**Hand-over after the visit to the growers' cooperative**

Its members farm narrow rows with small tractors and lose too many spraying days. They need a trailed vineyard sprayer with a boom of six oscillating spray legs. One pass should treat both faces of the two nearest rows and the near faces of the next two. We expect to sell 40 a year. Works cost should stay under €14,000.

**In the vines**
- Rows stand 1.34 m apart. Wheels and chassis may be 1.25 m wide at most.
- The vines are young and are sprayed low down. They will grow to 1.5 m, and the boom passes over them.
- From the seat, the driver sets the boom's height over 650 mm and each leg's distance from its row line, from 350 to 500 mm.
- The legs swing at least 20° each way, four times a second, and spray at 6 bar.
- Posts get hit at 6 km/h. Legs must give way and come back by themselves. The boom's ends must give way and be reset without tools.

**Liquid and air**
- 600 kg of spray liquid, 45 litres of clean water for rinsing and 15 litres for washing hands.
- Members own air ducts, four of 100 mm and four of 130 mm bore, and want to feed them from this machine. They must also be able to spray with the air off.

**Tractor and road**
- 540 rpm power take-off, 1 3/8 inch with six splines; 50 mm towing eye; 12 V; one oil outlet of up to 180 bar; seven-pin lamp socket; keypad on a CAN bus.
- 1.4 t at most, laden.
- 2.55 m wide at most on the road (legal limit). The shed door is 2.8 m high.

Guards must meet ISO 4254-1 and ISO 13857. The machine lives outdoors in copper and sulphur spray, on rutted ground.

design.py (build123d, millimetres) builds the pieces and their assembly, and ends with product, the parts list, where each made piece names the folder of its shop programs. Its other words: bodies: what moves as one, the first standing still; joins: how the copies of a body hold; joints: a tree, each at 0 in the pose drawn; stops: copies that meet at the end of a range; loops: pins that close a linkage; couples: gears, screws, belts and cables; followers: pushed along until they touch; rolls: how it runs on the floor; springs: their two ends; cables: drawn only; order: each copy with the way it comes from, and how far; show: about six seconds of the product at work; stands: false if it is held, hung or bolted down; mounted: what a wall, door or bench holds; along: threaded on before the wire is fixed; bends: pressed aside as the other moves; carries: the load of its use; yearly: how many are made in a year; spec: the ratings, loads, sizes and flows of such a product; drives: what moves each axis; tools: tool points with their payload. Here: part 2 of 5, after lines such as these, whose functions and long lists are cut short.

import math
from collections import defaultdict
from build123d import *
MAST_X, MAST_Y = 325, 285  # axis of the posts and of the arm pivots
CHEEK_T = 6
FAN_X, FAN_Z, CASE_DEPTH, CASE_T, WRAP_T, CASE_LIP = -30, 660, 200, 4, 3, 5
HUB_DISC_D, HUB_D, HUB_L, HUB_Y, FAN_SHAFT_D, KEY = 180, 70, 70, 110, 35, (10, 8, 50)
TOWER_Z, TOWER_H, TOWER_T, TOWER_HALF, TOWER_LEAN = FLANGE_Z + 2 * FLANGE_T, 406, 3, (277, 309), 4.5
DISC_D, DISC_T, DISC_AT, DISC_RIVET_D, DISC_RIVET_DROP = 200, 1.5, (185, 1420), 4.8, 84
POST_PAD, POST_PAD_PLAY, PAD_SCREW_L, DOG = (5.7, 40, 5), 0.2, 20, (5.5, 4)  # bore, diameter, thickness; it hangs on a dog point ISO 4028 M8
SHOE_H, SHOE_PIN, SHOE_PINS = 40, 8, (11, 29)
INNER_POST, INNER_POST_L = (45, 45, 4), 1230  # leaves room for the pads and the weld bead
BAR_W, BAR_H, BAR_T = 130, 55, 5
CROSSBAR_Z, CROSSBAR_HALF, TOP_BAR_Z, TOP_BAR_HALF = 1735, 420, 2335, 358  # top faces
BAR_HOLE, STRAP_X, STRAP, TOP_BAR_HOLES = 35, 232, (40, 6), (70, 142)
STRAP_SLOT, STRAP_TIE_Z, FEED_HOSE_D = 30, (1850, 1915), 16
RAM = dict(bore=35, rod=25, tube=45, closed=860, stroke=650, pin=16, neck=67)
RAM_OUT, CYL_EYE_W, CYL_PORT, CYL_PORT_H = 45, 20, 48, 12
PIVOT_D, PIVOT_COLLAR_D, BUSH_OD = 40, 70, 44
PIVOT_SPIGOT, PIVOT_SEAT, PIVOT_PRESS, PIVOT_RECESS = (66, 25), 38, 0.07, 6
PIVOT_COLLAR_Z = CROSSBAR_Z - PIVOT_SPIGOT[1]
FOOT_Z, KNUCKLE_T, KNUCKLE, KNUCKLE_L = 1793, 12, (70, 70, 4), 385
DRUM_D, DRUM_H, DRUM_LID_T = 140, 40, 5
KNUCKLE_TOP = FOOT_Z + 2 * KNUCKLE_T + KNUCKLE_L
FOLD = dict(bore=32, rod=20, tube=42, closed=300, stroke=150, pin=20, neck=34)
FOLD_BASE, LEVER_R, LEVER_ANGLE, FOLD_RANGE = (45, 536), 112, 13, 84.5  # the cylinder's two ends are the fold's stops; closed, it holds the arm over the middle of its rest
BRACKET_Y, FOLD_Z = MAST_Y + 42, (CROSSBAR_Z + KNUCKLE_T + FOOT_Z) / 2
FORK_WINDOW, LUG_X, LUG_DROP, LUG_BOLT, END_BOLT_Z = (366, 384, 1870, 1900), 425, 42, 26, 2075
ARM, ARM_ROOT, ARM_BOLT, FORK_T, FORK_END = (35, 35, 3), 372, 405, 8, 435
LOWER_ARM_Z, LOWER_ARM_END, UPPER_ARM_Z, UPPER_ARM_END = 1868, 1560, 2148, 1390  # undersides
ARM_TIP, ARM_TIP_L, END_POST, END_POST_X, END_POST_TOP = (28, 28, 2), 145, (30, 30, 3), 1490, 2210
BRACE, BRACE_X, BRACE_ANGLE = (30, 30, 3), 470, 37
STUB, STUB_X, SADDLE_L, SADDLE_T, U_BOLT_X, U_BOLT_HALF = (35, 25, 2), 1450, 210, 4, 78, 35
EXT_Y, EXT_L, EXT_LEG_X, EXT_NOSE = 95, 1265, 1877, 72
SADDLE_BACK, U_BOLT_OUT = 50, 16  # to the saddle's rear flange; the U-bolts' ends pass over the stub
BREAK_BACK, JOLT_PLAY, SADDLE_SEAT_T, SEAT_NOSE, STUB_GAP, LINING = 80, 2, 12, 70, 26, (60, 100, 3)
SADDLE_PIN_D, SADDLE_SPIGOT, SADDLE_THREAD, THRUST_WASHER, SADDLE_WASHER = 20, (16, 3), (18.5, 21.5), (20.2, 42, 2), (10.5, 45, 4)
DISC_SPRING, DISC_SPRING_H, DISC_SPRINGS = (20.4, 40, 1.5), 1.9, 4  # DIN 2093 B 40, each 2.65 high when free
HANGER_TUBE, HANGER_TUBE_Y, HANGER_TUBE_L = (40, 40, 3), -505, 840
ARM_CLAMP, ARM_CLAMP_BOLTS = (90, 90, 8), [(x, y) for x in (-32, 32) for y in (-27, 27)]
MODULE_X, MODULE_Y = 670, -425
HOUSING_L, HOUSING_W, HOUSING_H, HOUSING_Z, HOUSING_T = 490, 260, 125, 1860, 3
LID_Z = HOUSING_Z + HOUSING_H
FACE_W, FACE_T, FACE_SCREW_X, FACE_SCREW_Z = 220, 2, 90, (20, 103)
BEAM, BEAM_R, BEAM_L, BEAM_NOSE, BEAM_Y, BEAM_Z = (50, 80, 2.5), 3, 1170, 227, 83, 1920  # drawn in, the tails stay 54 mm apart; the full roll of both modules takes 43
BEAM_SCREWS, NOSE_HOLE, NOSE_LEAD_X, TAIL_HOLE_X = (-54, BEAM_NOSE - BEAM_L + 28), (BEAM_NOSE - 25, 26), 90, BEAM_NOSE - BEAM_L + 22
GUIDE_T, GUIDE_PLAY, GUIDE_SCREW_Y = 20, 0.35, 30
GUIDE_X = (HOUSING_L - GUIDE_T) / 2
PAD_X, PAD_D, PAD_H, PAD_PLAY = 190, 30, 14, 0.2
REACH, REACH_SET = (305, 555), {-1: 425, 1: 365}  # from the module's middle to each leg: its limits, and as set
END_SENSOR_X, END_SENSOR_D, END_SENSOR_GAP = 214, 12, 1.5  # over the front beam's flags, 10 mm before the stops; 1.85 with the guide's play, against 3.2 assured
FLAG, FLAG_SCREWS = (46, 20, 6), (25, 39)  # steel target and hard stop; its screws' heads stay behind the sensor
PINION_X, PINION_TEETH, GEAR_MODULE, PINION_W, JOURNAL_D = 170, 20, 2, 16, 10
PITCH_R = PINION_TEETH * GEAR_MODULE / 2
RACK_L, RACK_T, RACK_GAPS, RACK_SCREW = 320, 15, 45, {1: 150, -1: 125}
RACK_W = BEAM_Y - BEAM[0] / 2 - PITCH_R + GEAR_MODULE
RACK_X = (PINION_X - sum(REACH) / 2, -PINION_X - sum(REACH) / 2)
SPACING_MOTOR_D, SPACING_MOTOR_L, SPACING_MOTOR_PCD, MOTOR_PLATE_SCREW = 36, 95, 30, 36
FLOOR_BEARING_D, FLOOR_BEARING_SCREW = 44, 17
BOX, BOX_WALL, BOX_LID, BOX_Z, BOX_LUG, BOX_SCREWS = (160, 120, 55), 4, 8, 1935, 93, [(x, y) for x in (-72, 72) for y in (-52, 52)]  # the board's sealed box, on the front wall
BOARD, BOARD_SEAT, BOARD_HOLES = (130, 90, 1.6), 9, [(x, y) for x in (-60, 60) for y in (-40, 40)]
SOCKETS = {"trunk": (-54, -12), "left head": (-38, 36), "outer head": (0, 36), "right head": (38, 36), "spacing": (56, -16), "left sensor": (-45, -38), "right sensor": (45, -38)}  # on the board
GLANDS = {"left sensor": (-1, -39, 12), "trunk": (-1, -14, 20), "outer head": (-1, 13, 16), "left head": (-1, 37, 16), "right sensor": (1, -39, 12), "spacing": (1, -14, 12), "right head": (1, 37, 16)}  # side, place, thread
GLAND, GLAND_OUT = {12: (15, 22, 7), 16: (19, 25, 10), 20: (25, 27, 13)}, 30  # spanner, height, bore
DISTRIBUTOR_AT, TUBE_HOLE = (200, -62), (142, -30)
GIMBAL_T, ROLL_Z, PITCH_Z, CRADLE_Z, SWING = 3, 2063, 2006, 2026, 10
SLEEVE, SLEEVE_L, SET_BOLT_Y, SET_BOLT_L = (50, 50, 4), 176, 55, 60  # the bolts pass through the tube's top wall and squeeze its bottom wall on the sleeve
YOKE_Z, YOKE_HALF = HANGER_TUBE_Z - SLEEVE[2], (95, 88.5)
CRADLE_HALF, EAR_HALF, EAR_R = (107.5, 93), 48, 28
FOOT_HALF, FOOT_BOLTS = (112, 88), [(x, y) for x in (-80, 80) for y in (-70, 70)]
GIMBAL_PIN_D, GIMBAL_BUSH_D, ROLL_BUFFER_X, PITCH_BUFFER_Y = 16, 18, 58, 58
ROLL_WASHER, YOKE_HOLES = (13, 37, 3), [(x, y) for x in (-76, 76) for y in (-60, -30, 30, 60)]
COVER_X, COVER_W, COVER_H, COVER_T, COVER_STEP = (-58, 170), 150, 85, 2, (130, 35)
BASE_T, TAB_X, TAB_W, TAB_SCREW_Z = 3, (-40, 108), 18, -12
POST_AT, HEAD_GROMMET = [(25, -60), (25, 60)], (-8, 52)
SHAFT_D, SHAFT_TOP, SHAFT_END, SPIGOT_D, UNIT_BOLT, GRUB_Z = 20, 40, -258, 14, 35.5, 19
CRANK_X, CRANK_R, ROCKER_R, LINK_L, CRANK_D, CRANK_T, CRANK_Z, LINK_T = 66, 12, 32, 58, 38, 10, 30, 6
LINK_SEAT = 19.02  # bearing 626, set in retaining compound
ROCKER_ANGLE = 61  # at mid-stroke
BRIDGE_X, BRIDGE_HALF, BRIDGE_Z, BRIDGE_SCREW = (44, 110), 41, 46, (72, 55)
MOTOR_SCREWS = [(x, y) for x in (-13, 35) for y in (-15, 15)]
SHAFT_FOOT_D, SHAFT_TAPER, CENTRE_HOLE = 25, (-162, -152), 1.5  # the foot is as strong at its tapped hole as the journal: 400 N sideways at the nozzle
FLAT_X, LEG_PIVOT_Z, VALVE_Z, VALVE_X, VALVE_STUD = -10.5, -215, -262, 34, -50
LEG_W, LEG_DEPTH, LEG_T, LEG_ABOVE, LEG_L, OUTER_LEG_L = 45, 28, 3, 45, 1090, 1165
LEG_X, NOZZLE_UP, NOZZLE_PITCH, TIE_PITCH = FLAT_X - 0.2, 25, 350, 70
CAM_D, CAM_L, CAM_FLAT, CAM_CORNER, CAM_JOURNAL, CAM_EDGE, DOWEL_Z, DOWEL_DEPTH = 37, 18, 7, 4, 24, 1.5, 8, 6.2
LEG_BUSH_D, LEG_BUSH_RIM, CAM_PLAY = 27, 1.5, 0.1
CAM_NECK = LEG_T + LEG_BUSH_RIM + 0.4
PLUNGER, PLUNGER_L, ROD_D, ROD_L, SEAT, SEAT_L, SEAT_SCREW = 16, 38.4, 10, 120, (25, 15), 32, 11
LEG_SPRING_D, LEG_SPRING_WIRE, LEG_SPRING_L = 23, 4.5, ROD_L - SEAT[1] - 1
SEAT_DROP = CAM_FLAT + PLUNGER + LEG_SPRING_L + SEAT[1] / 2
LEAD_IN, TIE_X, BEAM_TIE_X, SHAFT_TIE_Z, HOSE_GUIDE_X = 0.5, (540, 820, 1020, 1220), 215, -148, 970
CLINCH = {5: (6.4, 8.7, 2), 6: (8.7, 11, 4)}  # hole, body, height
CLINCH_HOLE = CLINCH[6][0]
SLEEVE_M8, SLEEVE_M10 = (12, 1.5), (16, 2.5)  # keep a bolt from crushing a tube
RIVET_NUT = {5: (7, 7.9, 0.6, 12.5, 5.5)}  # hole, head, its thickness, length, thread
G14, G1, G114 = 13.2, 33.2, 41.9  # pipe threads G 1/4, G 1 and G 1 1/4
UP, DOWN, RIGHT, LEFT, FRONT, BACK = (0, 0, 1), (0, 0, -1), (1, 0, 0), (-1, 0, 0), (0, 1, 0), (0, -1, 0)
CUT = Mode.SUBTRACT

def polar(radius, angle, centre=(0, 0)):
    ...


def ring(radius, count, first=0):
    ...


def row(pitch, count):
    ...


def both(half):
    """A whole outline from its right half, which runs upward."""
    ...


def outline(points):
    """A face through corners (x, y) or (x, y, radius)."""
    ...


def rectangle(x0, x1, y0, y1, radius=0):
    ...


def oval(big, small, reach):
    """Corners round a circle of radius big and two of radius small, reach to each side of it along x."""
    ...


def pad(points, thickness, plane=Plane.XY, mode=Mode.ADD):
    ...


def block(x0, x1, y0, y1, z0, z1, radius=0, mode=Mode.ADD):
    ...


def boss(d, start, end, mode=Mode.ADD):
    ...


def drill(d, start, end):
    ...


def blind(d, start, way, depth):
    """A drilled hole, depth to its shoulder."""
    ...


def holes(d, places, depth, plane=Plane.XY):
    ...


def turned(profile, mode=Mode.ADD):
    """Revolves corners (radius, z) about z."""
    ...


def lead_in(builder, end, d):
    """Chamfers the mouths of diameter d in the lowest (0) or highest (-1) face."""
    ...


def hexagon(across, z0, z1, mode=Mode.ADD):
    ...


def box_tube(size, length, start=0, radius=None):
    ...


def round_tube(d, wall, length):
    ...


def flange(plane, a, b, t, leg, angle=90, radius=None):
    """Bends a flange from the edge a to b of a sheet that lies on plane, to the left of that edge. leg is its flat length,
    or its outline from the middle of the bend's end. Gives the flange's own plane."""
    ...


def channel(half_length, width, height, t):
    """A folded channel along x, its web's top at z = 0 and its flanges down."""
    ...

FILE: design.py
def make_top_bar():
    through, half = Plane.XZ.offset(-BAR_W / 2), BAR_W / 2 - 2 * BAR_T - 1
    with BuildPart() as bar:
        channel(TOP_BAR_HALF, BAR_W, BAR_H, BAR_T)
        for s in (1, -1):  # the ends are folded down too
            flange(Plane.XY.offset(-BAR_T), (s * TOP_BAR_HALF, -s * half), (s * TOP_BAR_HALF, s * half), BAR_T, BAR_H - 2 * BAR_T, -90)
        holes(21, [(-MAST_X, 0), (MAST_X, 0)], BAR_T, Plane.XY.offset(-BAR_T))
        holes(RAM["pin"] + 0.3, [(0, -BAR_HOLE)], BAR_W, through)
        holes(9, [(s * x, -BAR_HOLE) for x in TOP_BAR_HOLES for s in (-1, 1)], BAR_W, through)
        holes(11, [(-STRAP_X, -BAR_HOLE), (STRAP_X, -BAR_HOLE)], BAR_W / 2, Plane.XZ)
    return bar.part


def make_strap():
    span = TOP_BAR_Z - CROSSBAR_Z
    with BuildPart() as strap:
        block(-STRAP[0] / 2, STRAP[0] / 2, -25, span + 20, 0, STRAP[1], 6)
        holes(11, [(0, 0)], STRAP[1])
        block(-5.5, 5.5, span - STRAP_SLOT, span + 5.5, 0, STRAP[1], 5, CUT)
    return strap.part


def make_hose_hook():
    with BuildPart() as hook:
        block(0, 70, -15, 15, 0, CHEEK_T)
        flange(Plane.XY, (70, -15), (70, 15), CHEEK_T, 40)
    return hook.part


RAM_SPACER_L = (BAR_W - CYL_EYE_W) / 2 - BAR_T


def make_ram_spacer():
    with BuildPart() as spacer:
        round_tube(22, 2.5, RAM_SPACER_L)
    return spacer.part


PIVOT_COLLAR_L = FOOT_Z - 2 - PIVOT_COLLAR_Z
PIVOT_L, PIVOT_SEAT_L = TOP_BAR_Z - BAR_T - PIVOT_COLLAR_Z - PIVOT_RECESS, PIVOT_COLLAR_L - PIVOT_RECESS


def make_pivot_pin():
    r, seat = PIVOT_D / 2 - 0.05, (PIVOT_SEAT + PIVOT_PRESS) / 2
    with BuildPart() as pin:
        turned([(0, 0), (seat - 1, 0), (seat, 1), (seat, PIVOT_SEAT_L), (r, PIVOT_SEAT_L), (r, PIVOT_L - 1), (r - 1, PIVOT_L), (0, PIVOT_L)])
        turned([(0, PIVOT_L - 50), (8.75, PIVOT_L - 44.7), (8.75, PIVOT_L - 38), (10, PIVOT_L - 38), (10, PIVOT_L), (0, PIVOT_L)], CUT)  # M20
    return pin.part


def make_pivot_collar():
    bore, r, spigot, shoulder, top = PIVOT_SEAT / 2, PIVOT_COLLAR_D / 2, PIVOT_SPIGOT[0] / 2, PIVOT_SPIGOT[1], PIVOT_COLLAR_L
    with BuildPart() as collar:
        turned([(bore, 0), (spigot - LEAD_IN, 0), (spigot, LEAD_IN), (spigot, shoulder), (r, shoulder), (r, top), (bore + LEAD_IN, top), (bore, top - LEAD_IN)])
    return collar.part


def make_cylinder_bracket():
    reach = FOLD_BASE[1] - BRACKET_Y
    with BuildPart() as bracket:
        pad(both([(150, 0, 5), (150, 25, 20), (FOLD_BASE[0] + 32, reach + 35, 25)]), KNUCKLE_T)
        pad(both([(80, 45, 15), (40, reach - 50, 15)]), KNUCKLE_T, mode=CUT)
        holes(FOLD["pin"] + 0.3, [(-FOLD_BASE[0], reach), (FOLD_BASE[0], reach)], KNUCKLE_T)
    return bracket.part


CYL_PIN_RISE, CYL_PIN_COLLAR, CYL_PIN_STUB, CIRCLIP = FOOT_Z - FOLD_Z, 30, 10, (19, 1.3, 1.2)  # DIN 471: groove, its width, the ring's thickness


def make_cylinder_pin():
    stub, collar, groove, wide = FOLD["pin"] / 2, CYL_PIN_COLLAR / 2, CIRCLIP[0] / 2, CIRCLIP[1]
    r, seat, end = stub - 0.03, CYL_PIN_RISE - CYL_EYE_W / 2 - 0.2, CYL_PIN_RISE + CYL_EYE_W / 2 + 0.2
    with BuildPart() as pin:
        turned([(0, -CYL_PIN_STUB), (stub - 0.5, -CYL_PIN_STUB), (stub, 0.5 - CYL_PIN_STUB), (stub, 0), (collar, 0), (collar, seat), (r, seat), (r, end), (groove, end), (groove, end + wide),
                (r, end + wide), (r, end + 4), (r - 0.8, end + 4.8), (0, end + 4.8)])
    return pin.part


# ---------------------------------------------------------------- knuckles and arms
def make_knuckle_foot():
    with BuildPart() as foot:
        with BuildSketch():
            Circle(DRUM_D / 2 + 4)
            with Locations((LEVER_R / 2, 0)):
                SlotCenterToCenter(LEVER_R, 64)  # lever of the folding cylinder
            Circle(BUSH_OD / 2, mode=CUT)
            with Locations((LEVER_R, 0)):
                Circle(FOLD["pin"] / 2 + 0.15, mode=CUT)
        extrude(amount=KNUCKLE_T)
        lead_in(foot, 0, BUSH_OD)
    return foot.part


def make_knuckle_tube():
    with BuildPart() as tube:
        box_tube(KNUCKLE, KNUCKLE_L)
    return tube.part


def make_knuckle_head():
    half = KNUCKLE[0] / 2
    with BuildPart() as head:
        block(-half, half, -half, half, 0, KNUCKLE_T, 6)
        holes(BUSH_OD, [(0, 0)], KNUCKLE_T)
        lead_in(head, -1, BUSH_OD)
    return head.part


def make_knuckle_drum():
    with BuildPart() as drum:
        round_tube(DRUM_D, 4, DRUM_H)
    return drum.part


def make_drum_lid():
    half, play = KNUCKLE[0] / 2, 0.8
    with BuildPart() as lid:
        boss(DRUM_D, (0, 0, 0), (0, 0, DRUM_LID_T))
        block(-half, half + play, -half, half + play, 0, DRUM_LID_T, 6, CUT)
    return lid.part


FORK_Z = FOOT_Z + KNUCKLE_T + DRUM_H + DRUM_LID_T


def make_knuckle_fork():
    root, top = MAST_X + KNUCKLE[0] / 2, KNUCKLE_TOP - KNUCKLE_T
    with BuildPart() as fork:
        pad([(root, FORK_Z), (FORK_END, FORK_Z, 10), (FORK_END, top, 15), (root, top)], FORK_T)
        holes(12.5, [(ARM_BOLT, z + ARM[1] / 2) for z in (LOWER_ARM_Z, UPPER_ARM_Z)], FORK_T)
        block(*FORK_WINDOW, 0, FORK_T, 2, CUT)
    return fork.part


def make_drum_lug():
    t, half, drop = CHEEK_T, ARM[0] / 2 + FORK_T, LUG_DROP - 2 * CHEEK_T
    with BuildPart() as lug:
        block(MAST_X + DRUM_D / 2 - LUG_X, -2 * t, -half, half, -t, 0)
        leg = flange(Plane.XY.offset(-t), (-2 * t, -half), (-2 * t, half), t, [(-half, 0), (half, 0), (half, drop, 8), (-half, drop, 8)], -90)
        holes(10, [(0, LUG_BOLT - 2 * t)], t, leg)  # M10
    return lug.part


def arm(end):
    with BuildPart() as tube:
        box_tube(ARM, end - ARM_ROOT)
        drill(12.5, (-ARM[0], 0, ARM_BOLT - ARM_ROOT), (ARM[0], 0, ARM_BOLT - ARM_ROOT))
    return tube.part


def make_lower_arm():
    return arm(LOWER_ARM_END)


def make_upper_arm():
    return arm(UPPER_ARM_END)


def make_arm_tip():
    with BuildPart() as tip:
        box_tube(ARM_TIP, ARM_TIP_L)
    return tip.part


def make_end_post():
    with BuildPart() as post:
        box_tube(END_POST, END_POST_TOP - LOWER_ARM_Z - ARM[1])
        drill(9, (0, -END_POST[1], END_BOLT_Z - LOWER_ARM_Z - ARM[1]), (0, END_POST[1], END_BOLT_Z - LOWER_ARM_Z - ARM[1]))
    return post.part


BRACE_L = (UPPER_ARM_Z - LOWER_ARM_Z - ARM[1]) / math.sin(math.radians(BRACE_ANGLE))


def make_arm_brace():
    normal = (math.cos(math.radians(BRACE_ANGLE)), 0, math.sin(math.radians(BRACE_ANGLE)))
    with BuildPart() as brace:
        box_tube(BRACE, BRACE_L + 2 * BRACE[0], -BRACE[0])
        split(bisect_by=Plane((0, 0, 0), z_dir=normal), keep=Keep.TOP)
        split(bisect_by=Plane((0, 0, BRACE_L), z_dir=normal), keep=Keep.BOTTOM)
    return brace.part


def make_hose_guide():
    with BuildPart() as guide:
        block(-22, 22, 0, ARM[1] + 4, 0, WRAP_T)
        flange(Plane.XY, (22, ARM[1] + 4), (-22, ARM[1] + 4), WRAP_T, 40)
    return guide.part


STUB_L = MAST_Y - ARM[0] / 2 - EXT_Y - STUB_GAP


def make_saddle_stub():
    with BuildPart() as stub:
        box_tube(STUB, STUB_L)
    return stub.part


def make_saddle_seat():
    half, swing = LINING[1] / 2, BREAK_BACK - JOLT_PLAY
    flat, turn = SADDLE_BACK + SADDLE_T - half * math.sin(math.radians(JOLT_PLAY)), -90 - swing
    heel = polar(flat / math.cos(math.radians(swing / 2)), turn + swing / 2)
    with BuildPart() as seat:
        pad([(half, -flat, 3), (half, 40, 10),
              (22, SEAT_NOSE, 10), (-22, SEAT_NOSE, 10), (*polar(half, turn - 90, polar(flat, turn)), 3), (*heel, flat + 2)], SADDLE_SEAT_T)
        holes(SADDLE_PIN_D + 0.3, [(0, 0)], SADDLE_SEAT_T)
    return seat.part


SADDLE_PIN_L = LINING[2] + SADDLE_SEAT_T + THRUST_WASHER[2] + DISC_SPRINGS * DISC_SPRING_H


def make_saddle_pin():  # the bolt is tightened on its end, so its length sets the springs
    r, spigot, top, end = SADDLE_PIN_D / 2, SADDLE_SPIGOT[0] / 2, SADDLE_SPIGOT[1], -SADDLE_PIN_L
    with BuildPart() as pin:
        turned([(0, end), (r - LEAD_IN, end), (r, end + LEAD_IN), (r, 0), (spigot, 0), (spigot, top - 2), (spigot - 2, top), (0, top)])
        drill(10, (0, 0, end), (0, 0, end + SADDLE_THREAD[0]))  # M10
        blind(8.5, (0, 0, end), UP, SADDLE_THREAD[1])
    return pin.part


def make_saddle():
    half, back = SADDLE_L / 2, -SADDLE_BACK
    with BuildPart() as saddle:
        pad([(-half, back), (half, back), (half, 52, 8), (-half, 52, 8)], SADDLE_T)
        flange(Plane.XY, (-half, back), (half, back), SADDLE_T, 20, -90)
        holes(9, [(x, y) for x in (-U_BOLT_X, U_BOLT_X) for y in (-U_BOLT_HALF, U_BOLT_HALF)], SADDLE_T)
        holes(SADDLE_SPIGOT[0] + 0.3, [(0, 0)], SADDLE_T)
    return saddle.part


def make_saddle_plate():
    with BuildPart() as plate:
        block(-SADDLE_L / 2, SADDLE_L / 2, -U_BOLT_HALF + 2, U_BOLT_HALF - 2, 0, SADDLE_T, 3)
        for x in (-U_BOLT_X, U_BOLT_X):  # the U-bolts lie in these notches
            for s in (-1, 1):
                block(x - 4.3, x + 4.3, *sorted((s * BEAM[0] / 2, s * U_BOLT_HALF)), 0, SADDLE_T, mode=CUT)
    return plate.part


def make_hanger_tube():
    with BuildPart() as tube:
        box_tube(HANGER_TUBE, HANGER_TUBE_L)
        for z in (MODULE_Y - HANGER_TUBE_Y + y for y in (-SET_BOLT_Y, SET_BOLT_Y)):
            drill(9, (0, 0, z), (0, HANGER_TUBE[1], z))  # the set bolts pin the module here
    return tube.part


def make_hanger_clamp():
    x, y, t = ARM_CLAMP
    with BuildPart() as plate:
        block(-x / 2, x / 2, -y / 2, y / 2, 0, t, 6)
        holes(11, ARM_CLAMP_BOLTS, t)
    return plate.part


# ---------------------------------------------------------------- gimbal hanger
def make_hanger_sleeve():
    with BuildPart() as sleeve:
        box_tube(SLEEVE, SLEEVE_L, -SLEEVE_L / 2)
        for z in (-SET_BOLT_Y, SET_BOLT_Y):
            drill(9, (0, 0, z), (0, SLEEVE[1], z))
    return sleeve.part


def make_hanger_yoke():
    t, (x, y), drop = GIMBAL_T, (YOKE_HALF[0] - 2 * GIMBAL_T, YOKE_HALF[1] - 2 * GIMBAL_T), YOKE_Z - ROLL_Z - 2 * GIMBAL_T
    with BuildPart() as yoke:
        block(-x, x, -y, y, 0, t)
        for s in (1, -1):
            cheek = flange(Plane.XY, (s * (x - 2), s * y), (-s * (x - 2), s * y), t, both([(x - 2, 0), (x - 2, 8), (22, drop + 20, 12)]), -90)
            holes(GIMBAL_BUSH_D, [(0, drop)], t, cheek)
            flange(Plane.XY, (s * x, -s * (y - 2)), (s * x, s * (y - 2)), t, 12, -90)
        holes(6.6, YOKE_HOLES, t)
    return yoke.part


def make_hanger_cradle():
    t, (x, y) = GIMBAL_T, (CRADLE_HALF[0] - 2 * GIMBAL_T, CRADLE_HALF[1] - 2 * GIMBAL_T)
    rise, drop, side = ROLL_Z - CRADLE_Z - 2 * t, CRADLE_Z - PITCH_Z - t, 36
    with BuildPart() as cradle:
        pad(both([(EAR_HALF, -y), (EAR_HALF, 6 - y), (x - 6, -side), (x, -side), (x, side), (x - 6, side), (EAR_HALF, y - 6), (EAR_HALF, y)]), t)
        for s in (1, -1):
            ear = flange(Plane.XY, (s * EAR_HALF, s * y), (-s * EAR_HALF, s * y), t, both([(EAR_HALF, 0), (EAR_HALF, 10), (32, rise + EAR_R, 30)]))
            holes(12.5, [(0, rise)], t, ear)
            cheek = flange(Plane.XY, (s * x, -s * side), (s * x, s * side), t, both([(side, 0), (side, 6), (12, drop + 14, 8)]), -90)
            holes(GIMBAL_BUSH_D, [(0, drop)], t, cheek)
        holes(6.6, [(-ROLL_BUFFER_X, 0), (ROLL_BUFFER_X, 0)], t)
    return cradle.part


def make_hanger_foot():
    t, x, y, rise = GIMBAL_T, FOOT_HALF[0] - 2 * GIMBAL_T, FOOT_HALF[1], PITCH_Z - LID_Z - 2 * GIMBAL_T
    with BuildPart() as foot:
        block(-x, x, -y, y, 0, t)
        for s in (1, -1):
            cheek = flange(Plane.XY, (s * x, -s * y), (s * x, s * y), t, both([(y, 0), (y, 10, 3), (20, rise + 16, 20)]))
            holes(12.5, [(0, rise)], t, cheek)
        holes(6.6, FOOT_BOLTS + [(0, -PITCH_BUFFER_Y), (0, PITCH_BUFFER_Y)], t)
    return foot.part


ROLL_PIN_L, PITCH_PIN_L = 2 * (CRADLE_HALF[1] - GIMBAL_T), 2 * (FOOT_HALF[0] - GIMBAL_T)


def make_roll_sleeve():
    with BuildPart() as sleeve:
        round_tube(GIMBAL_PIN_D, 1.5, ROLL_PIN_L)
    return sleeve.part


def make_pitch_sleeve():
    with BuildPart() as sleeve:
        round_tube(GIMBAL_PIN_D, 1.5, PITCH_PIN_L)
    return sleeve.part


# ---------------------------------------------------------------- housing and slides
GUIDE_SCREWS = [(x, y) for x in (-GUIDE_X, GUIDE_X) for y in (-GUIDE_SCREW_Y, GUIDE_SCREW_Y)]


def make_housing():
    t, x, y, walls = HOUSING_T, HOUSING_L / 2, HOUSING_W / 2 - 2 * HOUSING_T, {}
    with BuildPart() as housing:
        block(-x, x, -y, y, 0, t)
        for s in (1, -1):
            walls[s] = flange(Plane.XY, (s * x, s * y), (-s * x, s * y), t, HOUSING_H - 2 * t)
            holes(CLINCH_HOLE, [(k * PAD_X, BEAM_Z - HOUSING_Z - 2 * t) for k in (-1, 1)], t, walls[s])
            holes(6.6, [(k * FACE_SCREW_X, FACE_SCREW_Z[1] - 2 * t) for k in (-1, 1)], t, walls[s])
            holes(18.2, [(s * PINION_X, 0)], t)
            holes(CLINCH[5][0], [(s * PINION_X, k * FLOOR_BEARING_SCREW) for k in (-1, 1)], t)
        holes(CLINCH_HOLE, [(k * FACE_SCREW_X, FACE_SCREW_Z[0] - 2 * t) for k in (-1, 1)], t, walls[-1])
        holes(CLINCH_HOLE, [(k * BOX_LUG, BOX_Z - HOUSING_Z - 2 * t) for k in (-1, 1)], t, walls[1])
        holes(6.6, GUIDE_SCREWS, t)
        holes(G14 + 0.3, [(0, 0)], t)
    return housing.part


def make_motor_plate():  # comes off with the motor and its pinion
    with BuildPart() as plate:
        pad(oval(28, 9, MOTOR_PLATE_SCREW), HOUSING_T)
        holes(22.2, [(0, 0)], HOUSING_T)
        holes(3.4, ring(SPACING_MOTOR_PCD / 2, 4, 45), HOUSING_T)
        holes(7, ring(MOTOR_PLATE_SCREW, 2), HOUSING_T)
    return plate.part


def make_housing_lid():
    t, x, y, short = HOUSING_T, HOUSING_L / 2, HOUSING_W / 2 - 3 * HOUSING_T, HOUSING_L / 2 - GUIDE_T - 3
    with BuildPart() as lid:
        block(-x, x, -y, y, 0, t)
        for s in (1, -1):
            skirt = flange(Plane.XY, (s * short, s * y), (-s * short, s * y), t, 28, -90)
            holes(CLINCH_HOLE, [(k * FACE_SCREW_X, HOUSING_H - FACE_SCREW_Z[1] - 2 * t) for k in (-1, 1)], t, skirt)
        holes(6.6, GUIDE_SCREWS + FOOT_BOLTS, t)
        holes(2 * (PITCH_R + GEAR_MODULE) + 2, [(PINION_X, 0)], t)
        holes(CLINCH_HOLE, [(PINION_X, s * MOTOR_PLATE_SCREW) for s in (-1, 1)], t)
        holes(6.6, [p for k in (-1, 1) for p in ((0, k * PITCH_BUFFER_Y), (k * DISTRIBUTOR_AT[0], DISTRIBUTOR_AT[1]))], t)
        holes(12, [(k * TUBE_HOLE[0], TUBE_HOLE[1]) for k in (-1, 1)], t)
        holes(END_SENSOR_D + 0.5, [(k * END_SENSOR_X, BEAM_Y) for k in (-1, 1)], t)
    return lid.part


def make_face_plate():
    half, top = FACE_W / 2, HOUSING_H + 1
    with BuildPart() as plate:
        pad([(-half, 2, 4), (half, 2, 4), (half, top), (-half, top)], FACE_T)
        flange(Plane.XY, (half, top), (-half, top), FACE_T, 14, -90)
        holes(6.6, [(k * FACE_SCREW_X, z) for k in (-1, 1) for z in FACE_SCREW_Z], FACE_T)
    return plate.part


GUIDE_HALF, GUIDE_LOW, GUIDE_HIGH = HOUSING_W / 2 - HOUSING_T - 0.5, HOUSING_Z + HOUSING_T - BEAM_Z, LID_Z - HOUSING_T - BEAM_Z


def guide_window(s):
    """The window for one beam, with the notch for its rack."""
    near, far, z, notch, r = BEAM_Y - BEAM[0] / 2 - GUIDE_PLAY, BEAM_Y + BEAM[0] / 2 + GUIDE_PLAY, BEAM[1] / 2 + GUIDE_PLAY, RACK_T / 2 + 2, BEAM_R + GUIDE_PLAY
    return [(s * p[0], *p[1:]) for p in ((near, -z, r), (far, -z, r), (far, z, r), (near, z, r), (near, notch, 2), (11, notch, 4), (11, -notch, 4), (near, -notch, 2))]


def make_beam_guide():
    with BuildPart() as guide:
        pad(both([(GUIDE_HALF, GUIDE_LOW, 4), (GUIDE_HALF, GUIDE_HIGH, 4)]), GUIDE_T)
        for s in (-1, 1):
            pad(guide_window(s), GUIDE_T, mode=CUT)
            for face, way in ((GUIDE_LOW, 1), (GUIDE_HIGH, -1)):
                drill(6, (s * GUIDE_SCREW_Y, face, GUIDE_T / 2), (s * GUIDE_SCREW_Y, face + 17 * way, GUIDE_T / 2))  # M6
                drill(5, (s * GUIDE_SCREW_Y, face, GUIDE_T / 2), (s * GUIDE_SCREW_Y, face + 21 * way, GUIDE_T / 2))
        chamfer([edge for wire in guide.faces().sort_by(Axis.Z)[-1].inner_wires() for edge in wire.edges()], 0.8)
    return guide.part


def make_wear_pad():
    r = PAD_D / 2
    with BuildPart() as wear:
        turned([(0, 0), (r - 1, 0), (r, 1), (r, PAD_H), (3, PAD_H), (3, PAD_H - 7), (2.5, PAD_H - 7), (2.5, PAD_H - 10), (0, PAD_H - 11.5)])  # M6
    return wear.part


def beam_tube(nose, length):
    """A beam along z, the leg's shaft at z = 0, its top toward +y, with the holes of a head."""
    top = BEAM[1] / 2
    box_tube(BEAM, length, nose - length, BEAM_R)
    drill(24, (0, -top, 0), (0, top, 0))
    for z in (-UNIT_BOLT, UNIT_BOLT):
        drill(9, (0, -top, z), (0, 0, z))
        drill(SLEEVE_M8[0] + 0.5, (0, 0, z), (0, top, z))


def make_beam_sleeve():
    with BuildPart() as sleeve:
        round_tube(*SLEEVE_M8, BEAM[1] - BEAM[2])
    return sleeve.part


def beam_tabs(way):
    for z in TAB_X:
        drill(RIVET_NUT[5][0], (-BEAM[0], BEAM[1] / 2 + TAB_SCREW_Z, way * z), (BEAM[0], BEAM[1] / 2 + TAB_SCREW_Z, way * z))


STOP_X = {-1: -REACH[1] + HOUSING_L / 2 - GUIDE_T, 1: -REACH[0] - HOUSING_L / 2 + GUIDE_T}  # the flags' ends that meet the guides, by the way that each flag runs from there
FLAG_HOLES = [x + way * along for way, x in STOP_X.items() for along in FLAG_SCREWS]

def make_stop_flag():
    length, width, t = FLAG
    with BuildPart() as flag:
        block(0, length, -width / 2, width / 2, 0, t, 2)
        holes(5.5, [(x, 0) for x in FLAG_SCREWS], t)
    return flag.part


def make_slide_beam():
    with BuildPart() as beam:
        beam_tube(BEAM_NOSE, BEAM_L)
        beam_tabs(1)
        for side, half in RACK_SCREW.items():  # a rack on either side and in either place; its screws go in through the far wall
            for z in (x + s * half for x in RACK_X for s in (-1, 1)):
                drill(5.5, (0, 0, z), (side * BEAM[0], 0, z))
                drill(10, (0, 0, z), (-side * BEAM[0], 0, z))
        drill(6, (0, 0, NOSE_HOLE[0]), (0, -BEAM[1], NOSE_HOLE[0]))  # the lower nose switch or magnet
        for z in FLAG_HOLES:
            drill(RIVET_NUT[5][0], (0, 0, z), (0, BEAM[1], z))
        for d, z, y in ((12, BEAM_NOSE - BEAM_L + 70, 0), (10, -80, 2), (8, NOSE_LEAD_X, 0), (6, *NOSE_HOLE), *((6, TAIL_HOLE_X, s * NOSE_HOLE[1]) for s in (-1, 1)),
                        *((RIVET_NUT[5][0], z, 0) for z in BEAM_SCREWS)):
            drill(d, (-BEAM[0], y, z), (BEAM[0], y, z))
    return beam.part


def make_extension_beam():
    with BuildPart() as beam:
        beam_tube(EXT_NOSE, EXT_L)
        beam_tabs(-1)
        for z in (-85, -BEAM_TIE_X, -520, -850, EXT_NOSE - EXT_L + 35):
            drill(10, (-BEAM[0], 10, z), (BEAM[0], 10, z))
    return beam.part


BACKLASH = 0.15


def make_rack():
    m, slope = GEAR_MODULE, math.tan(math.radians(20))
    gap = lambda y: math.pi * m / 4 + BACKLASH / 2 + y * slope
    with BuildPart() as rack:
        block(-RACK_L / 2, RACK_L / 2, m - RACK_W, m, -RACK_T / 2, RACK_T / 2)
        gaps = [Pos(x, 0, -RACK_T / 2) * outline(both([(gap(-1.25 * m), -1.25 * m), (gap(m), m)])) for x in row(math.pi * m, RACK_GAPS)]
        extrude(gaps, RACK_T, dir=UP, mode=CUT)
        for x in (s * half for half in RACK_SCREW.values() for s in (-1, 1)):
            drill(5, (x, m - RACK_W, 0), (x, m - RACK_W + 20, 0))  # M5
            drill(4.2, (x, m - RACK_W, 0), (x, m - RACK_W + 23, 0))
    return rack.part


def involute_wheel():
    base, tip, root = PITCH_R * math.cos(math.radians(20)), PITCH_R + GEAR_MODULE, PITCH_R - 1.25 * GEAR_MODULE
    involute = lambda r: math.degrees(math.tan(a := math.acos(base / r)) - a)
    half = lambda r: 90 / PINION_TEETH - math.degrees(BACKLASH / 2 / PITCH_R) + involute(PITCH_R) - involute(r)
    radii, edges = [base + (tip - base) * (k / 5) ** 1.5 for k in range(6)], []
    for middle in (360 * k / PINION_TEETH for k in range(PINION_TEETH)):
        rising, falling = ([Vector(polar(r, middle + s * half(r))) for r in radii] for s in (-1, 1))
        feet = [polar(root, a) for a in (middle - half(base), middle + half(base), middle + 360 / PINION_TEETH - half(base))]
        edges += [Edge.make_line(feet[0], rising[0]), Edge.make_spline(rising), Edge.make_three_point_arc(rising[-1], polar(tip, middle), falling[-1]),
                  Edge.make_spline(falling[::-1]), Edge.make_line(falling[0], feet[1]), Edge.make_three_point_arc(feet[1], polar(root, middle + 180 / PINION_TEETH), feet[2])]
    return Face(Wire(edges))


PINION_LOW, PINION_TOP, PINION_HUB = BEAM_Z - HOUSING_Z - PINION_W / 2, HOUSING_H - 4, 24
PINION_SCREW_Z = PINION_TOP - 7


def make_pinion():
    r, hub = JOURNAL_D / 2 - 0.025, PINION_HUB / 2
    with BuildPart() as pinion:
        turned([(0, -5), (r - 0.5, -5), (r, -4.5), (r, 12), (hub, 12), (hub, PINION_TOP), (4, PINION_TOP), (4, PINION_TOP - 17), (0, PINION_TOP - 19.4)])
        extrude(Pos(0, 0, PINION_LOW) * involute_wheel(), PINION_W, dir=UP)
        drill(5, (0, 0, PINION_SCREW_Z), (hub, 0, PINION_SCREW_Z))  # M5
    return pinion.part


def make_floor_bearing():
    r, bore = FLOOR_BEARING_D / 2, JOURNAL_D / 2
    with BuildPart() as bearing:
        turned([(bore, -6), (r - 1, -6), (r, -5), (r, 0), (9, 0), (9, 11.2), (8.5, 11.7), (bore, 11.7)])
        holes(5.5, [(0, -FLOOR_BEARING_SCREW), (0, FLOOR_BEARING_SCREW)], 6, Plane.XY.offset(-6))
    return bearing.part


def make_module_board():
    x, y, t = BOARD
    with BuildPart() as board:
        block(-x / 2, x / 2, -y / 2, y / 2, 0, t)
        holes(3.2, BOARD_HOLES, t)
        holes(3, [(SOCKETS["trunk"][0] + s * 8, SOCKETS["trunk"][1] - 3) for s in (-1, 1)], t)  # the trunk socket's pegs
    return board.part


# ---------------------------------------------------------------- heads and legs
def make_head_base():
    t, y, (step_x, step_z), root = BASE_T, COVER_W / 2 - COVER_T - 1, COVER_STEP, BEAM[0] / 2 + RIVET_NUT[5][2] - BASE_T
    end, rise = step_x - 2 * t, step_z - 3 * t
    with BuildPart() as base:
        block(COVER_X[0] + COVER_T + 1, end, -y, y, 0, t)
        for x in TAB_X:
            for s in (1, -1):
                block(x - TAB_W / 2 - 3, x + TAB_W / 2 + 3, *sorted((s * root, s * (root + 32))), 0, t, mode=CUT)
                tab = flange(Plane.XY, (x + s * TAB_W / 2, s * root), (x - s * TAB_W / 2, s * root), t, 17, -90)
                holes(5.5, [(0, -TAB_SCREW_Z - t)], t, tab)
        riser = flange(Plane.XY, (end, -y), (end, y), t, rise)
        flange(riser, (y, rise), (-y, rise), t, COVER_X[1] - COVER_T - 1 - step_x - t, -90)
        holes(24, [(0, 0)], t)
        holes(20, [(HEAD_GROMMET[0], s * HEAD_GROMMET[1]) for s in (-1, 1)], t)
        holes(9, [(-UNIT_BOLT, 0), (UNIT_BOLT, 0)], t)
        holes(5.5, POST_AT + [(BRIDGE_SCREW[0], s * BRIDGE_SCREW[1]) for s in (-1, 1)], t)
    return base.part


def make_head_cover():
    t, (step_x, step_z) = COVER_T, COVER_STEP
    x0, x1, y, deep, top = COVER_X[0] + 2 * t, COVER_X[1] - 2 * t, COVER_W / 2 - 2 * t, COVER_H - 2 * t, Plane.XY.offset(COVER_H - COVER_T)
    half, step = (x1 - x0) / 2, step_x - (x0 + x1) / 2
    side = [(-half, 0), (half, 0), (half, deep - step_z), (step, deep - step_z), (step, deep), (-half, deep)]
    with BuildPart() as cover:
        pad(rectangle(x0, x1, -y, y), t, top)
        flange(top, (x1, y), (x0, y), t, side, -90)
        flange(top, (x0, -y), (x1, -y), t, [(-a, b) for a, b in side], -90)
        flange(top, (x0, y - 0.5), (x0, 0.5 - y), t, deep, -90)
        flange(top, (x1, 0.5 - y), (x1, y - 0.5), t, deep - step_z, -90)
        holes(5.5, POST_AT, t, top)
    return cover.part


def make_motor_bridge():
    t, (x0, x1), y, top = BASE_T, BRIDGE_X, BRIDGE_HALF - 2 * BASE_T, Plane.XY.offset(BRIDGE_Z - BASE_T)
    half, drop = (x1 - x0) / 2, BRIDGE_Z - 5 * t
    with BuildPart() as bridge:
        pad(rectangle(x0, x1, -y, y), t, top)
        for a, b in (((x1, y), (x0, y)), ((x0, -y), (x1, -y))):
            leg = flange(top, a, b, t, drop, -90)
            flange(leg, (half, drop), (-half, drop), t, 20)
        holes(14, [(CRANK_X, 0)], t, top)
        holes(4.5, [(CRANK_X + a, b) for a, b in MOTOR_SCREWS], t, top)
        holes(5.5, [(BRIDGE_SCREW[0], s * BRIDGE_SCREW[1]) for s in (-1, 1)], t, Plane.XY.offset(t))
    return bridge.part


def make_crank():
    r = CRANK_D / 2
    with BuildPart() as crank:
        turned([(4, 0), (r - 0.5, 0), (r, 0.5), (r, CRANK_T - 0.5), (r - 0.5, CRANK_T), (4, CRANK_T)])
        holes(6, [(CRANK_R, 0)], CRANK_T)  # M6
        drill(5, (0, 0, CRANK_T / 2), (-r, 0, CRANK_T / 2))  # M5
    return crank.part


def make_link():
    with BuildPart() as link:
        with BuildSketch():
            with Locations((0, 0), (LINK_L, 0)):
                Circle(13)
            with Locations((LINK_L / 2, 0)):
                Rectangle(LINK_L, 12)
            with Locations((0, 0), (LINK_L, 0)):
                Circle(LINK_SEAT / 2, mode=CUT)
        extrude(amount=LINK_T)
        lead_in(link, -1, LINK_SEAT)
    return link.part


def make_rocker():
    with BuildPart() as rocker:
        with BuildSketch():
            Circle(16)
            with Locations((ROCKER_R / 2, 0)):
                SlotCenterToCenter(ROCKER_R, 20)
            Circle(SPIGOT_D / 2, mode=CUT)
            with Locations((ROCKER_R, 0)):
                Circle(3, mode=CUT)  # M6
        extrude(amount=CRANK_T)
        lead_in(rocker, 0, SPIGOT_D)
        drill(5, (0, 0, CRANK_T / 2), (*polar(16, 180 - ROCKER_ANGLE), CRANK_T / 2))  # M5
    return rocker.part


def make_leg_shaft():
    r, foot, spigot = SHAFT_D / 2 - 0.01, SHAFT_FOOT_D / 2, SPIGOT_D / 2 - 0.02
    with BuildPart() as shaft:
        turned([(0, SHAFT_END), (foot, SHAFT_END), (foot, SHAFT_TAPER[0]), (r, SHAFT_TAPER[1]), (r, CRANK_Z - 0.8), (r - 0.8, CRANK_Z), (spigot, CRANK_Z), (spigot, SHAFT_TOP - 0.5),
                (spigot - 0.5, SHAFT_TOP), (CENTRE_HOLE, SHAFT_TOP), (0, SHAFT_TOP - CENTRE_HOLE)])
        block(-foot, FLAT_X, -foot, foot, SHAFT_END, SHAFT_TAPER[1], mode=CUT)  # the leg lies on this flat
        block(-r, 1 - SPIGOT_D / 2, -r, r, CRANK_Z + 1, SHAFT_TOP, mode=CUT)  # flat for the rocker's set screw
        drill(8, (-foot, 0, LEG_PIVOT_Z), (foot, 0, LEG_PIVOT_Z))  # M8
        blind(4, (FLAT_X, 0, LEG_PIVOT_Z + DOWEL_Z), RIGHT, DOWEL_DEPTH)
    return shaft.part


CAM_LOBE = math.sqrt((CAM_D / 2 - CAM_CORNER) ** 2 - (CAM_FLAT - CAM_CORNER) ** 2) + CAM_CORNER


def make_cam():  # the leg's bush turns on its neck
    r, neck, shoulder = CAM_D / 2, (CAM_JOURNAL - CAM_PLAY) / 2, CAM_L - CAM_NECK
    with BuildPart() as cam:
        turned([(4.25, 0), (r - 0.5, 0), (r, 0.5), (r, shoulder - CAM_EDGE), (r - CAM_EDGE, shoulder), (neck, shoulder), (neck, CAM_L - 0.5), (neck - 0.5, CAM_L), (4.25, CAM_L)])
        with BuildSketch():  # the flat and its two rounded lobes
            with Locations((CAM_FLAT - r, 0)):
                RectangleRounded(CAM_D, 2 * CAM_LOBE, CAM_CORNER)
            with Locations((CAM_FLAT - CAM_CORNER - r, 0)):
                Rectangle(CAM_D, 2 * CAM_D)
        extrude(amount=CAM_L, mode=Mode.INTERSECT)
        blind(4.1, (-DOWEL_Z, 0, CAM_L), DOWN, DOWEL_DEPTH)
    return cam.part


def make_plunger():
    half = PLUNGER / 2
    with BuildPart() as plunger:
        block(-half, half, -half, half, -PLUNGER_L / 2, PLUNGER_L / 2)
        drill(8, (0, -half, 0), (0, half, 0))  # M8
    return plunger.part


def make_spring_seat():
    x, y = SEAT[0] / 2, SEAT[1] / 2
    with BuildPart() as seat:
        block(-x, x, -y, y, -SEAT_L / 2, SEAT_L / 2)
        drill(ROD_D + 0.2, (0, -y, 0), (0, y, 0))
        for z in (-SEAT_SCREW, SEAT_SCREW):
            drill(5, (-x, 0, z), (x, 0, z))  # M5
    return seat.part


def leg_channel(length):
    """A channel along x, its pivot at the origin and its tip toward +x; the flanges point down."""
    t, y, tip, web = LEG_T, LEG_W / 2 - 2 * LEG_T, length - LEG_ABOVE, Plane.XY.offset(-LEG_T)
    with BuildPart() as leg:
        pad(rectangle(-LEG_ABOVE, tip, -y, y), t, web)
        flange(web, (tip, y), (-LEG_ABOVE, y), t, LEG_DEPTH - 2 * t, -90)
        flange(web, (-LEG_ABOVE, -y), (tip, -y), t, LEG_DEPTH - 2 * t, -90)
        holes(LEG_BUSH_D, [(0, 0)], t, web)
        holes(6, [(LEG_PIVOT_Z - VALVE_Z - VALVE_STUD, 0)], t, web)  # the valve's stud
        holes(5.5, [(SEAT_DROP, s * SEAT_SCREW) for s in (-1, 1)], t, web)
        holes(G14 + 0.3, [(tip - NOZZLE_UP - k * NOZZLE_PITCH, 0) for k in range(3)], t, web)  # three nozzle levels
        holes(5, [(tip - NOZZLE_UP - (k + 0.5) * TIE_PITCH, 8) for k in range(1, 11)], t, web)  # for tube ties
    return leg.part


def make_leg():
    return leg_channel(LEG_L)


def make_outer_leg():
    return leg_channel(OUTER_LEG_L)


KNUCKLE_SPRING_L = TOP_BAR_Z - BAR_T - KNUCKLE_TOP - 2


def make_leg_spring():
    with BuildPart() as spring:
        round_tube(LEG_SPRING_D, LEG_SPRING_WIRE, LEG_SPRING_L)
    return spring.part


def make_knuckle_spring():
    with BuildPart() as spring:
        round_tube(58, 7, KNUCKLE_SPRING_L)
    return spring.part


# ---------------------------------------------------------------- standard parts
HEX_FLATS = {5: 8, 6: 10, 8: 13, 10: 16, 12: 18, 16: 24, 20: 30}
HEX_HEAD = {6: 4, 8: 5.3, 10: 6.4, 12: 7.5, 16: 10, 20: 12.5}
NUT_H = {5: 4.7, 6: 5.2, 8: 6.8, 10: 8.4, 12: 10.8, 16: 14.8}
CAP_HEAD = {3: (5.5, 2.5), 4: (7, 3), 5: (8.5, 4), 6: (10, 5), 8: (13, 6)}
WASHER = {6: (6.4, 12, 1.6), 8: (8.4, 16, 1.6), 12: (13, 24, 2.5)}


def shank(d, length):
    turned([(0, -length), (d / 2 - 0.5, -length), (d / 2, 0.5 - length), (d / 2, 0), (0, 0)])


def hex_bolt(d, length):
    with BuildPart() as bolt:
        hexagon(HEX_FLATS[d], 0, HEX_HEAD[d])
        shank(d, length)
    return bolt.part


def cap_screw(d, length):
    head, key = CAP_HEAD[d]
    with BuildPart() as screw:
        boss(head, (0, 0, 0), (0, 0, d))
        shank(d, length)
        hexagon(key, 0.45 * d, d, CUT)
    return screw.part


def button_screw(d, length):
    with BuildPart() as screw:
        turned([(0, 0), (0.95 * d, 0), (0.95 * d, 0.1 * d), (0.75 * d, 0.35 * d), (0.4 * d, 0.55 * d), (0, 0.55 * d)])
        shank(d, length)
        hexagon(0.6 * d, 0.2 * d, d, CUT)
    return screw.part


def set_screw(d, length):
    with BuildPart() as screw:
        shank(d, length)
        hexagon(d / 2, -0.45 * d, 0, CUT)
    return screw.part


def make_pad_screw():
    with BuildPart() as screw:
        add(set_screw(8, PAD_SCREW_L - DOG[1]))
        boss(DOG[0], (0, 0, DOG[1] - PAD_SCREW_L), (0, 0, -PAD_SCREW_L))
    return screw.part


def nut(d, insert=False):
    with BuildPart() as part:
        hexagon(HEX_FLATS[d], 0, NUT_H[d])
        if insert:
            boss(0.9 * HEX_FLATS[d], (0, 0, 0), (0, 0, NUT_H[d] + 0.3 * d))
        drill(d, (0, 0, 0), (0, 0, 2 * d))
    return part.part


def flat_ring(bore, outside, thickness):
    with BuildPart() as part:
        turned(rectangle(bore / 2, outside / 2, 0, thickness))
    return part.part


def washer(d):
    return flat_ring(*WASHER[d])


def make_disc_spring():
    """As fitted; its outer edge stands on z = 0."""
    bore, r, t = DISC_SPRING[0] / 2, DISC_SPRING[1] / 2, DISC_SPRING[2]
    with BuildPart() as disc:
        turned([(r, 0), (r, t), (bore, DISC_SPRING_H), (bore, DISC_SPRING_H - t)])
    return disc.part


def make_disc_rivet():
    r, back = DISC_RIVET_D / 2, -DISC_T - TOWER_T
    with BuildPart() as rivet:
        turned([(0, back - 2 * r), (r, back - 2 * r), (3.5, back - 2), (3.5, back), (r, back), (r, 0), (5, 0), (5, 0.7), (3.2, 1.6), (1.5, 2), (1.5, 0.6), (0, 0.6)])
    return rivet.part


def flanged_bush(bore, outside, length, rim, rim_t):
    with BuildPart() as bush:
        turned([(bore / 2, rim_t - length), (outside / 2, rim_t - length), (outside / 2, 0), (rim / 2, 0), (rim / 2, rim_t), (bore / 2, rim_t)])
    return bush.part


def rivet_nut(d):
    hole, head, t, length, threaded = RIVET_NUT[d]
    body, neck, end = hole / 2 - 0.05, 0.55 * d, t - length
    with BuildPart() as part:
        turned([(d / 2, end), (body - 0.4, end), (body, end + 0.4), (body, 0), (head / 2, 0), (head / 2, t), (neck, t), (neck, end + threaded), (d / 2, end + threaded)])
    return part.part


def clinch_nut(d):
    hole, body, height = CLINCH[d]
    with BuildPart() as part:
        turned([(d / 2, -0.9), (hole / 2, -0.9), (hole / 2, 0), (body / 2, 0), (body / 2, height), (d / 2, height)])
    return part.part


def make_scroll_nut():
    with BuildPart() as part:
        hexagon(14, 0, 6.5)
        boss(10.4, (0, 0, -0.9), (0, 0, 0))
        drill(8, (0, 0, -0.9), (0, 0, 6.5))
    return part.part


def plain_pin(d, length):
    with BuildPart() as pin:
        boss(d, (0, 0, 0), (0, 0, length))
    return pin.part


def make_elbow_seal():
    with BuildPart() as seal:
        Torus(4.25, 0.75)
    return seal.part


CLEVIS_D, CLEVIS_L, CLEVIS_END = 12, 60, 5.5  # ISO 2341 B


def clevis_pin(length):
    with BuildPart() as pin:
        turned([(0, -length), (CLEVIS_D / 2 - 1.2, -length), (CLEVIS_D / 2, 3 - length), (CLEVIS_D / 2, 0), (10, 0), (10, 2.4), (8.4, 4), (0, 4)])
        drill(3.2, (0, -CLEVIS_D, CLEVIS_END - length), (0, CLEVIS_D, CLEVIS_END - length))
    return pin.part


def make_parking_clip():
    d, length = 2.5, 45  # DIN 11024
    grip, loop, bend, y = (CLEVIS_D + d) / 2 + 0.05, 2.4 * d, 2 * d, 3.2 * d
    x = math.sqrt((grip + bend) ** 2 - y**2)
    back = -x - math.sqrt((bend + loop) ** 2 - (y - loop) ** 2)
    f, g, tip = loop / (loop + bend), grip / (grip + bend), length + back - loop - d / 2
    with BuildPart() as clip:
        with BuildLine() as wire:
            Line((tip, 0), (back, 0))
            a = TangentArc((back, 0), (back + f * (-x - back), loop + f * (y - loop)), tangent=(-1, 0))
            b = TangentArc(a @ 1, (-g * x, g * y), tangent=a % 1)
            c = TangentArc(b @ 1, (g * x, g * y), tangent=b % 1)
            TangentArc(c @ 1, (x + 0.77 * bend, y - 0.64 * bend), tangent=c % 1)
        with BuildSketch(Plane((tip, 0, 0), z_dir=LEFT)):
            Circle(d / 2)
        sweep(path=wire.line)
        chamfer(clip.faces().filter_by(Plane.YZ).sort_by(Axis.X)[-1].edges(), 0.2 * d)
    return clip.part


def make_cable_tie():
    """Drawn closed round an arm and the 8 mm tube at its upper rear edge."""
    half, r = ARM[0] / 2, 1.5 * ARM[2]
    bundle = outline([(-half, -half, r), (half, -half, r), (half, half, r), (-half - 8, half, 4), (-half - 8, half - 7, 4)])
    with BuildPart() as tie:
        block(half, half + 5.6, -4, 4, -4, 4, 1)
        extrude(offset(bundle, 1.3, mode=Mode.PRIVATE) - bundle, 2.4, both=True)
    return tie.part


def round_tie(d, lead, apart):
    """Drawn closed round something of diameter d and a tube or lead beside it, along x."""
    with BuildPart() as tie:
        with BuildSketch(mode=Mode.PRIVATE) as bundle:
            Circle(d / 2)
            with Locations((apart, 0)):
                Circle(lead / 2)
            make_hull()
        block(-d / 2 - 5, -d / 2 - 0.5, -2.5, 2.5, -2.5, 2.5, 1)
        extrude(offset(bundle.sketch, 1.1, mode=Mode.PRIVATE) - bundle.sketch, 1.8, both=True)
    return tie.part


def make_strap_tie():
    """Drawn closed round a strap, whose front face is y = 0, and the hose behind it."""
    (x, t), r = (STRAP[0] / 2, STRAP[1]), FEED_HOSE_D / 2
    bundle = outline(both([(r / 2 + 0.5, -t - 2 * r, r), (x + 0.2, -t - 0.2, 0.3), (x + 0.2, 0, 0.2)]))
    with BuildPart() as tie:
        block(-2.5, 2.5, 0.5, 5, -2.5, 2.5, 1)
        extrude(offset(bundle, 1.1, mode=Mode.PRIVATE) - bundle, 1.8, both=True)
    return tie.part


def make_beam_tie():
    """Drawn closed through the holes of an extension and over its top."""
    x, top = BEAM[0] / 2, BEAM[1] / 2
    bundle = outline([(-x, 13.3, 0.3), (x, 13.3, 0.3), (x, top, BEAM_R), (-x, top, BEAM_R)])
    with BuildPart() as tie:
        block(-2.5, 2.5, top + 0.5, top + 5, -2.5, 2.5, 1)
        extrude(offset(bundle, 1.1, mode=Mode.PRIVATE) - bundle, 1.8, both=True)
    return tie.part


def make_hose_clamp():
    with BuildPart() as clamp:
        turned(rectangle(10, 12, -4.5, 4.5))
        boss(9, (-10, -15.5, 0), (9, -15.5, 0))
        boss(7, (9, -15.5, 0), (15, -15.5, 0))
    return clamp.part


def make_spring_pin():
    with BuildPart() as pin:
        round_tube(SHOE_PIN, 1.5, INNER_POST[0])
    return pin.part


def make_wheel_bolt():
    with BuildPart() as bolt:
        turned([(0, 0), (7, 0), (11, 4 * math.sqrt(3)), (11, 9), (0, 9)])
        hexagon(17, 9, 21)
        shank(12, 18)
    return bolt.part


def gland(d):
    across, height, bore = GLAND[d]
    with BuildPart() as part:
        hexagon(across, 0, 4)
        turned([(0, -8), (d / 2, -8), (d / 2, 6), (0.55 * across, 6), (0.55 * across, height, 4), (0, height)])
        drill(bore, (0, 0, -8), (0, 0, height))
    return part.part


def make_board_box():
    """Its back lies on z = 0; y points down."""
    x, y, rim = BOX[0] / 2, BOX[1] / 2, BOX[2] - BOX_LID
    with BuildPart() as box:
        block(-x, x, -y, y, 0, rim, 8)
        block(BOX_WALL - x, x - BOX_WALL, BOX_WALL - y, y - BOX_WALL, 3, rim, 4, CUT)
        block(-BOX_LUG - 9, BOX_LUG + 9, -12, 12, 0, 3, 8)
        for d, height, places in ((12, rim, BOX_SCREWS), (7, BOARD_SEAT, BOARD_HOLES)):
            for place in places:
                boss(d, (*place, 3), (*place, height))
        holes(4, BOX_SCREWS, 14, Plane.XY.offset(rim - 14))
        holes(3, BOARD_HOLES, 6, Plane.XY.offset(BOARD_SEAT - 6))
        holes(6.6, [(-BOX_LUG, 0), (BOX_LUG, 0)], 3)
        for side, along, d in GLANDS.values():
            drill(d, (side * (x - BOX_WALL), along, GLAND_OUT), (side * x, along, GLAND_OUT))
    return box.part


def make_board_box_lid():
    x, y = BOX[0] / 2, BOX[1] / 2
    with BuildPart() as lid:
        block(-x, x, -y, y, 0, BOX_LID, 8)
        fillet(lid.edges().group_by(Axis.Z)[-1], 2)
        block(16 - x, x - 16, BOX_WALL - y, y - BOX_WALL, 0, BOX_LID - 3, 4, CUT)
        holes(4.5, BOX_SCREWS, BOX_LID)
    return lid.part


END_SENSOR_DROP = LID_Z - BEAM_Z - BEAM[1] / 2 - RIVET_NUT[5][2] - FLAG[2] - END_SENSOR_GAP


def make_end_sensor():
    with BuildPart() as sensor:
        boss(END_SENSOR_D, (0, 0, -END_SENSOR_DROP), (0, 0, 22))
        hexagon(17, 0, 4)
    return sensor.part


def make_end_sensor_nut():
    with BuildPart() as part:
        hexagon(17, 0, 4)
        holes(END_SENSOR_D, [(0, 0)], 4)
    return part.part


def make_nose_switch():
    """Its foot lies on z = 0, inside a beam's wall; the barrel reaches into the plug."""
    with BuildPart() as switch:
        block(-10, 9, -7, 7, 0, 16, 2)
        boss(12, (9, 0, 10), (BEAM_NOSE - NOSE_HOLE[0], 0, 10))
        holes(5, [(0, 0)], 12)
    return switch.part


def make_circlip():
    inner, wide, lug, gap = CIRCLIP[0] / 2, 2.6, 4, 3.6
    across = (gap + lug) / 2
    with BuildPart() as clip:
        with BuildSketch():
            with Locations((0, 0.2 * wide)):
                Circle(inner + 0.8 * wide)
            with Locations((-across, -0.6 * inner), (across, -0.6 * inner)):
                Rectangle(lug, inner + lug, align=(Align.CENTER, Align.MAX))
            Circle(inner + lug, mode=Mode.INTERSECT)
            Circle(inner, mode=CUT)
            Rectangle(gap, inner + 2 * lug, align=(Align.CENTER, Align.MAX), mode=CUT)
        extrude(amount=CIRCLIP[2])
        holes(2, [(s * across, -math.sqrt((inner + lug / 2) ** 2 - across**2)) for s in (-1, 1)], CIRCLIP[2])
    return clip.part


def make_fan_key():
    with BuildPart() as key:
        block(-KEY[2] / 2, KEY[2] / 2, -KEY[0] / 2, KEY[0] / 2, 0, KEY[1], KEY[0] / 2 - 0.1)
    return key.part


def make_plunger_rod():
    r = ROD_D / 2 - 0.02
    with BuildPart() as screw:
        turned([(0, -13), (4, -13), (4, 0), (r, 0), (r, ROD_L), (8, ROD_L), (8, ROD_L + 7), (0, ROD_L + 7)])
        hexagon(5, ROD_L + 3, ROD_L + 7, CUT)
    return screw.part


def make_cover_post():
    height = COVER_H - COVER_T - BASE_T
    with BuildPart() as post:
        hexagon(8, 0, height)
        shank(5, 10)
        drill(5, (0, 0, height - 12), (0, 0, height))
    return post.part


def make_u_bolt():
    top, r, half = BEAM[1] + SADDLE_T + 4, 10, U_BOLT_HALF
    with BuildPart() as bolt:
        with BuildLine(Plane.YZ) as path:
            FilletPolyline((-half, -U_BOLT_OUT), (-half, top), (half, top), (half, -U_BOLT_OUT), radius=r)
        with BuildSketch(Plane.XY.offset(-U_BOLT_OUT)):
            with Locations((0, -half)):
                Circle(4)
        sweep(path=path.line)
    return bolt.part


def make_beam_plug():
    x, y, wall = BEAM[0] / 2, BEAM[1] / 2, BEAM[2]
    with BuildPart() as plug:
        block(-x, x, -y, y, 0, 5, BEAM_R)
        block(wall - x - 0.04, x - wall + 0.04, wall - y - 0.04, y - wall + 0.04, -14, 0, 2)
        block(5 - x, x - 5, 5 - y, y - 5, -14, 2, 1, CUT)
    return plug.part


def grommet(hole, bore, rim, t=3):
    """Pushed, cone first, into a panel t thick whose outer face is z = 0."""
    r, barb = hole / 2, 0.8
    with BuildPart() as part:
        turned([(bore / 2, -t - 4), (r - barb, -t - 4), (r + barb, -t), (r, -t), (r, 0), (rim / 2, 0), (rim / 2, 2, 0.8), (bore / 2, 2)])
    return part.part


def buffer(d, height, stud):
    with BuildPart() as rubber:
        turned([(0, 0), (d / 2, 0), (d / 2, height, 3), (0, height)])
        shank(6, stud)
    return rubber.part


def make_bearing_unit():
    with BuildPart() as unit:
        pad(oval(27.5, 9.5, UNIT_BOLT), 8)
        turned([(0, 0), (24, 0), (23, 16), (0, 16)])
        holes(28.1, [(0, 0)], 16)
        holes(10, [(-UNIT_BOLT, 0), (UNIT_BOLT, 0)], 8)
    return unit.part


def make_bearing_unit_ring():
    with BuildPart() as part:
        turned(rectangle(SHAFT_D / 2, 14, 2, GRUB_Z + 3))
        drill(5, (0, 0, GRUB_Z), (0, 14, GRUB_Z))
    return part.part


def make_rocking_motor():
    with BuildPart() as motor:
        block(-18, 40, -20, 20, 0, 36, 3)
        boss(13, (0, 0, -1), (0, 0, 0))
        boss(30, (40, 0, 18), (46, 0, 18))
        boss(35, (46, 0, 18), (97, 0, 18))
        drill(8.1, (0, 0, -1), (0, 0, 30))
        holes(4, MOTOR_SCREWS, 7)
    return motor.part


def motor_shaft(out, flat_side):
    with BuildPart() as shaft:
        boss(7.98, (0, 0, -out), (0, 0, 29.9))
        block(*sorted((3 * flat_side, 5 * flat_side)), -4, 4, -out, 12 - out, mode=CUT)
    return shaft.part
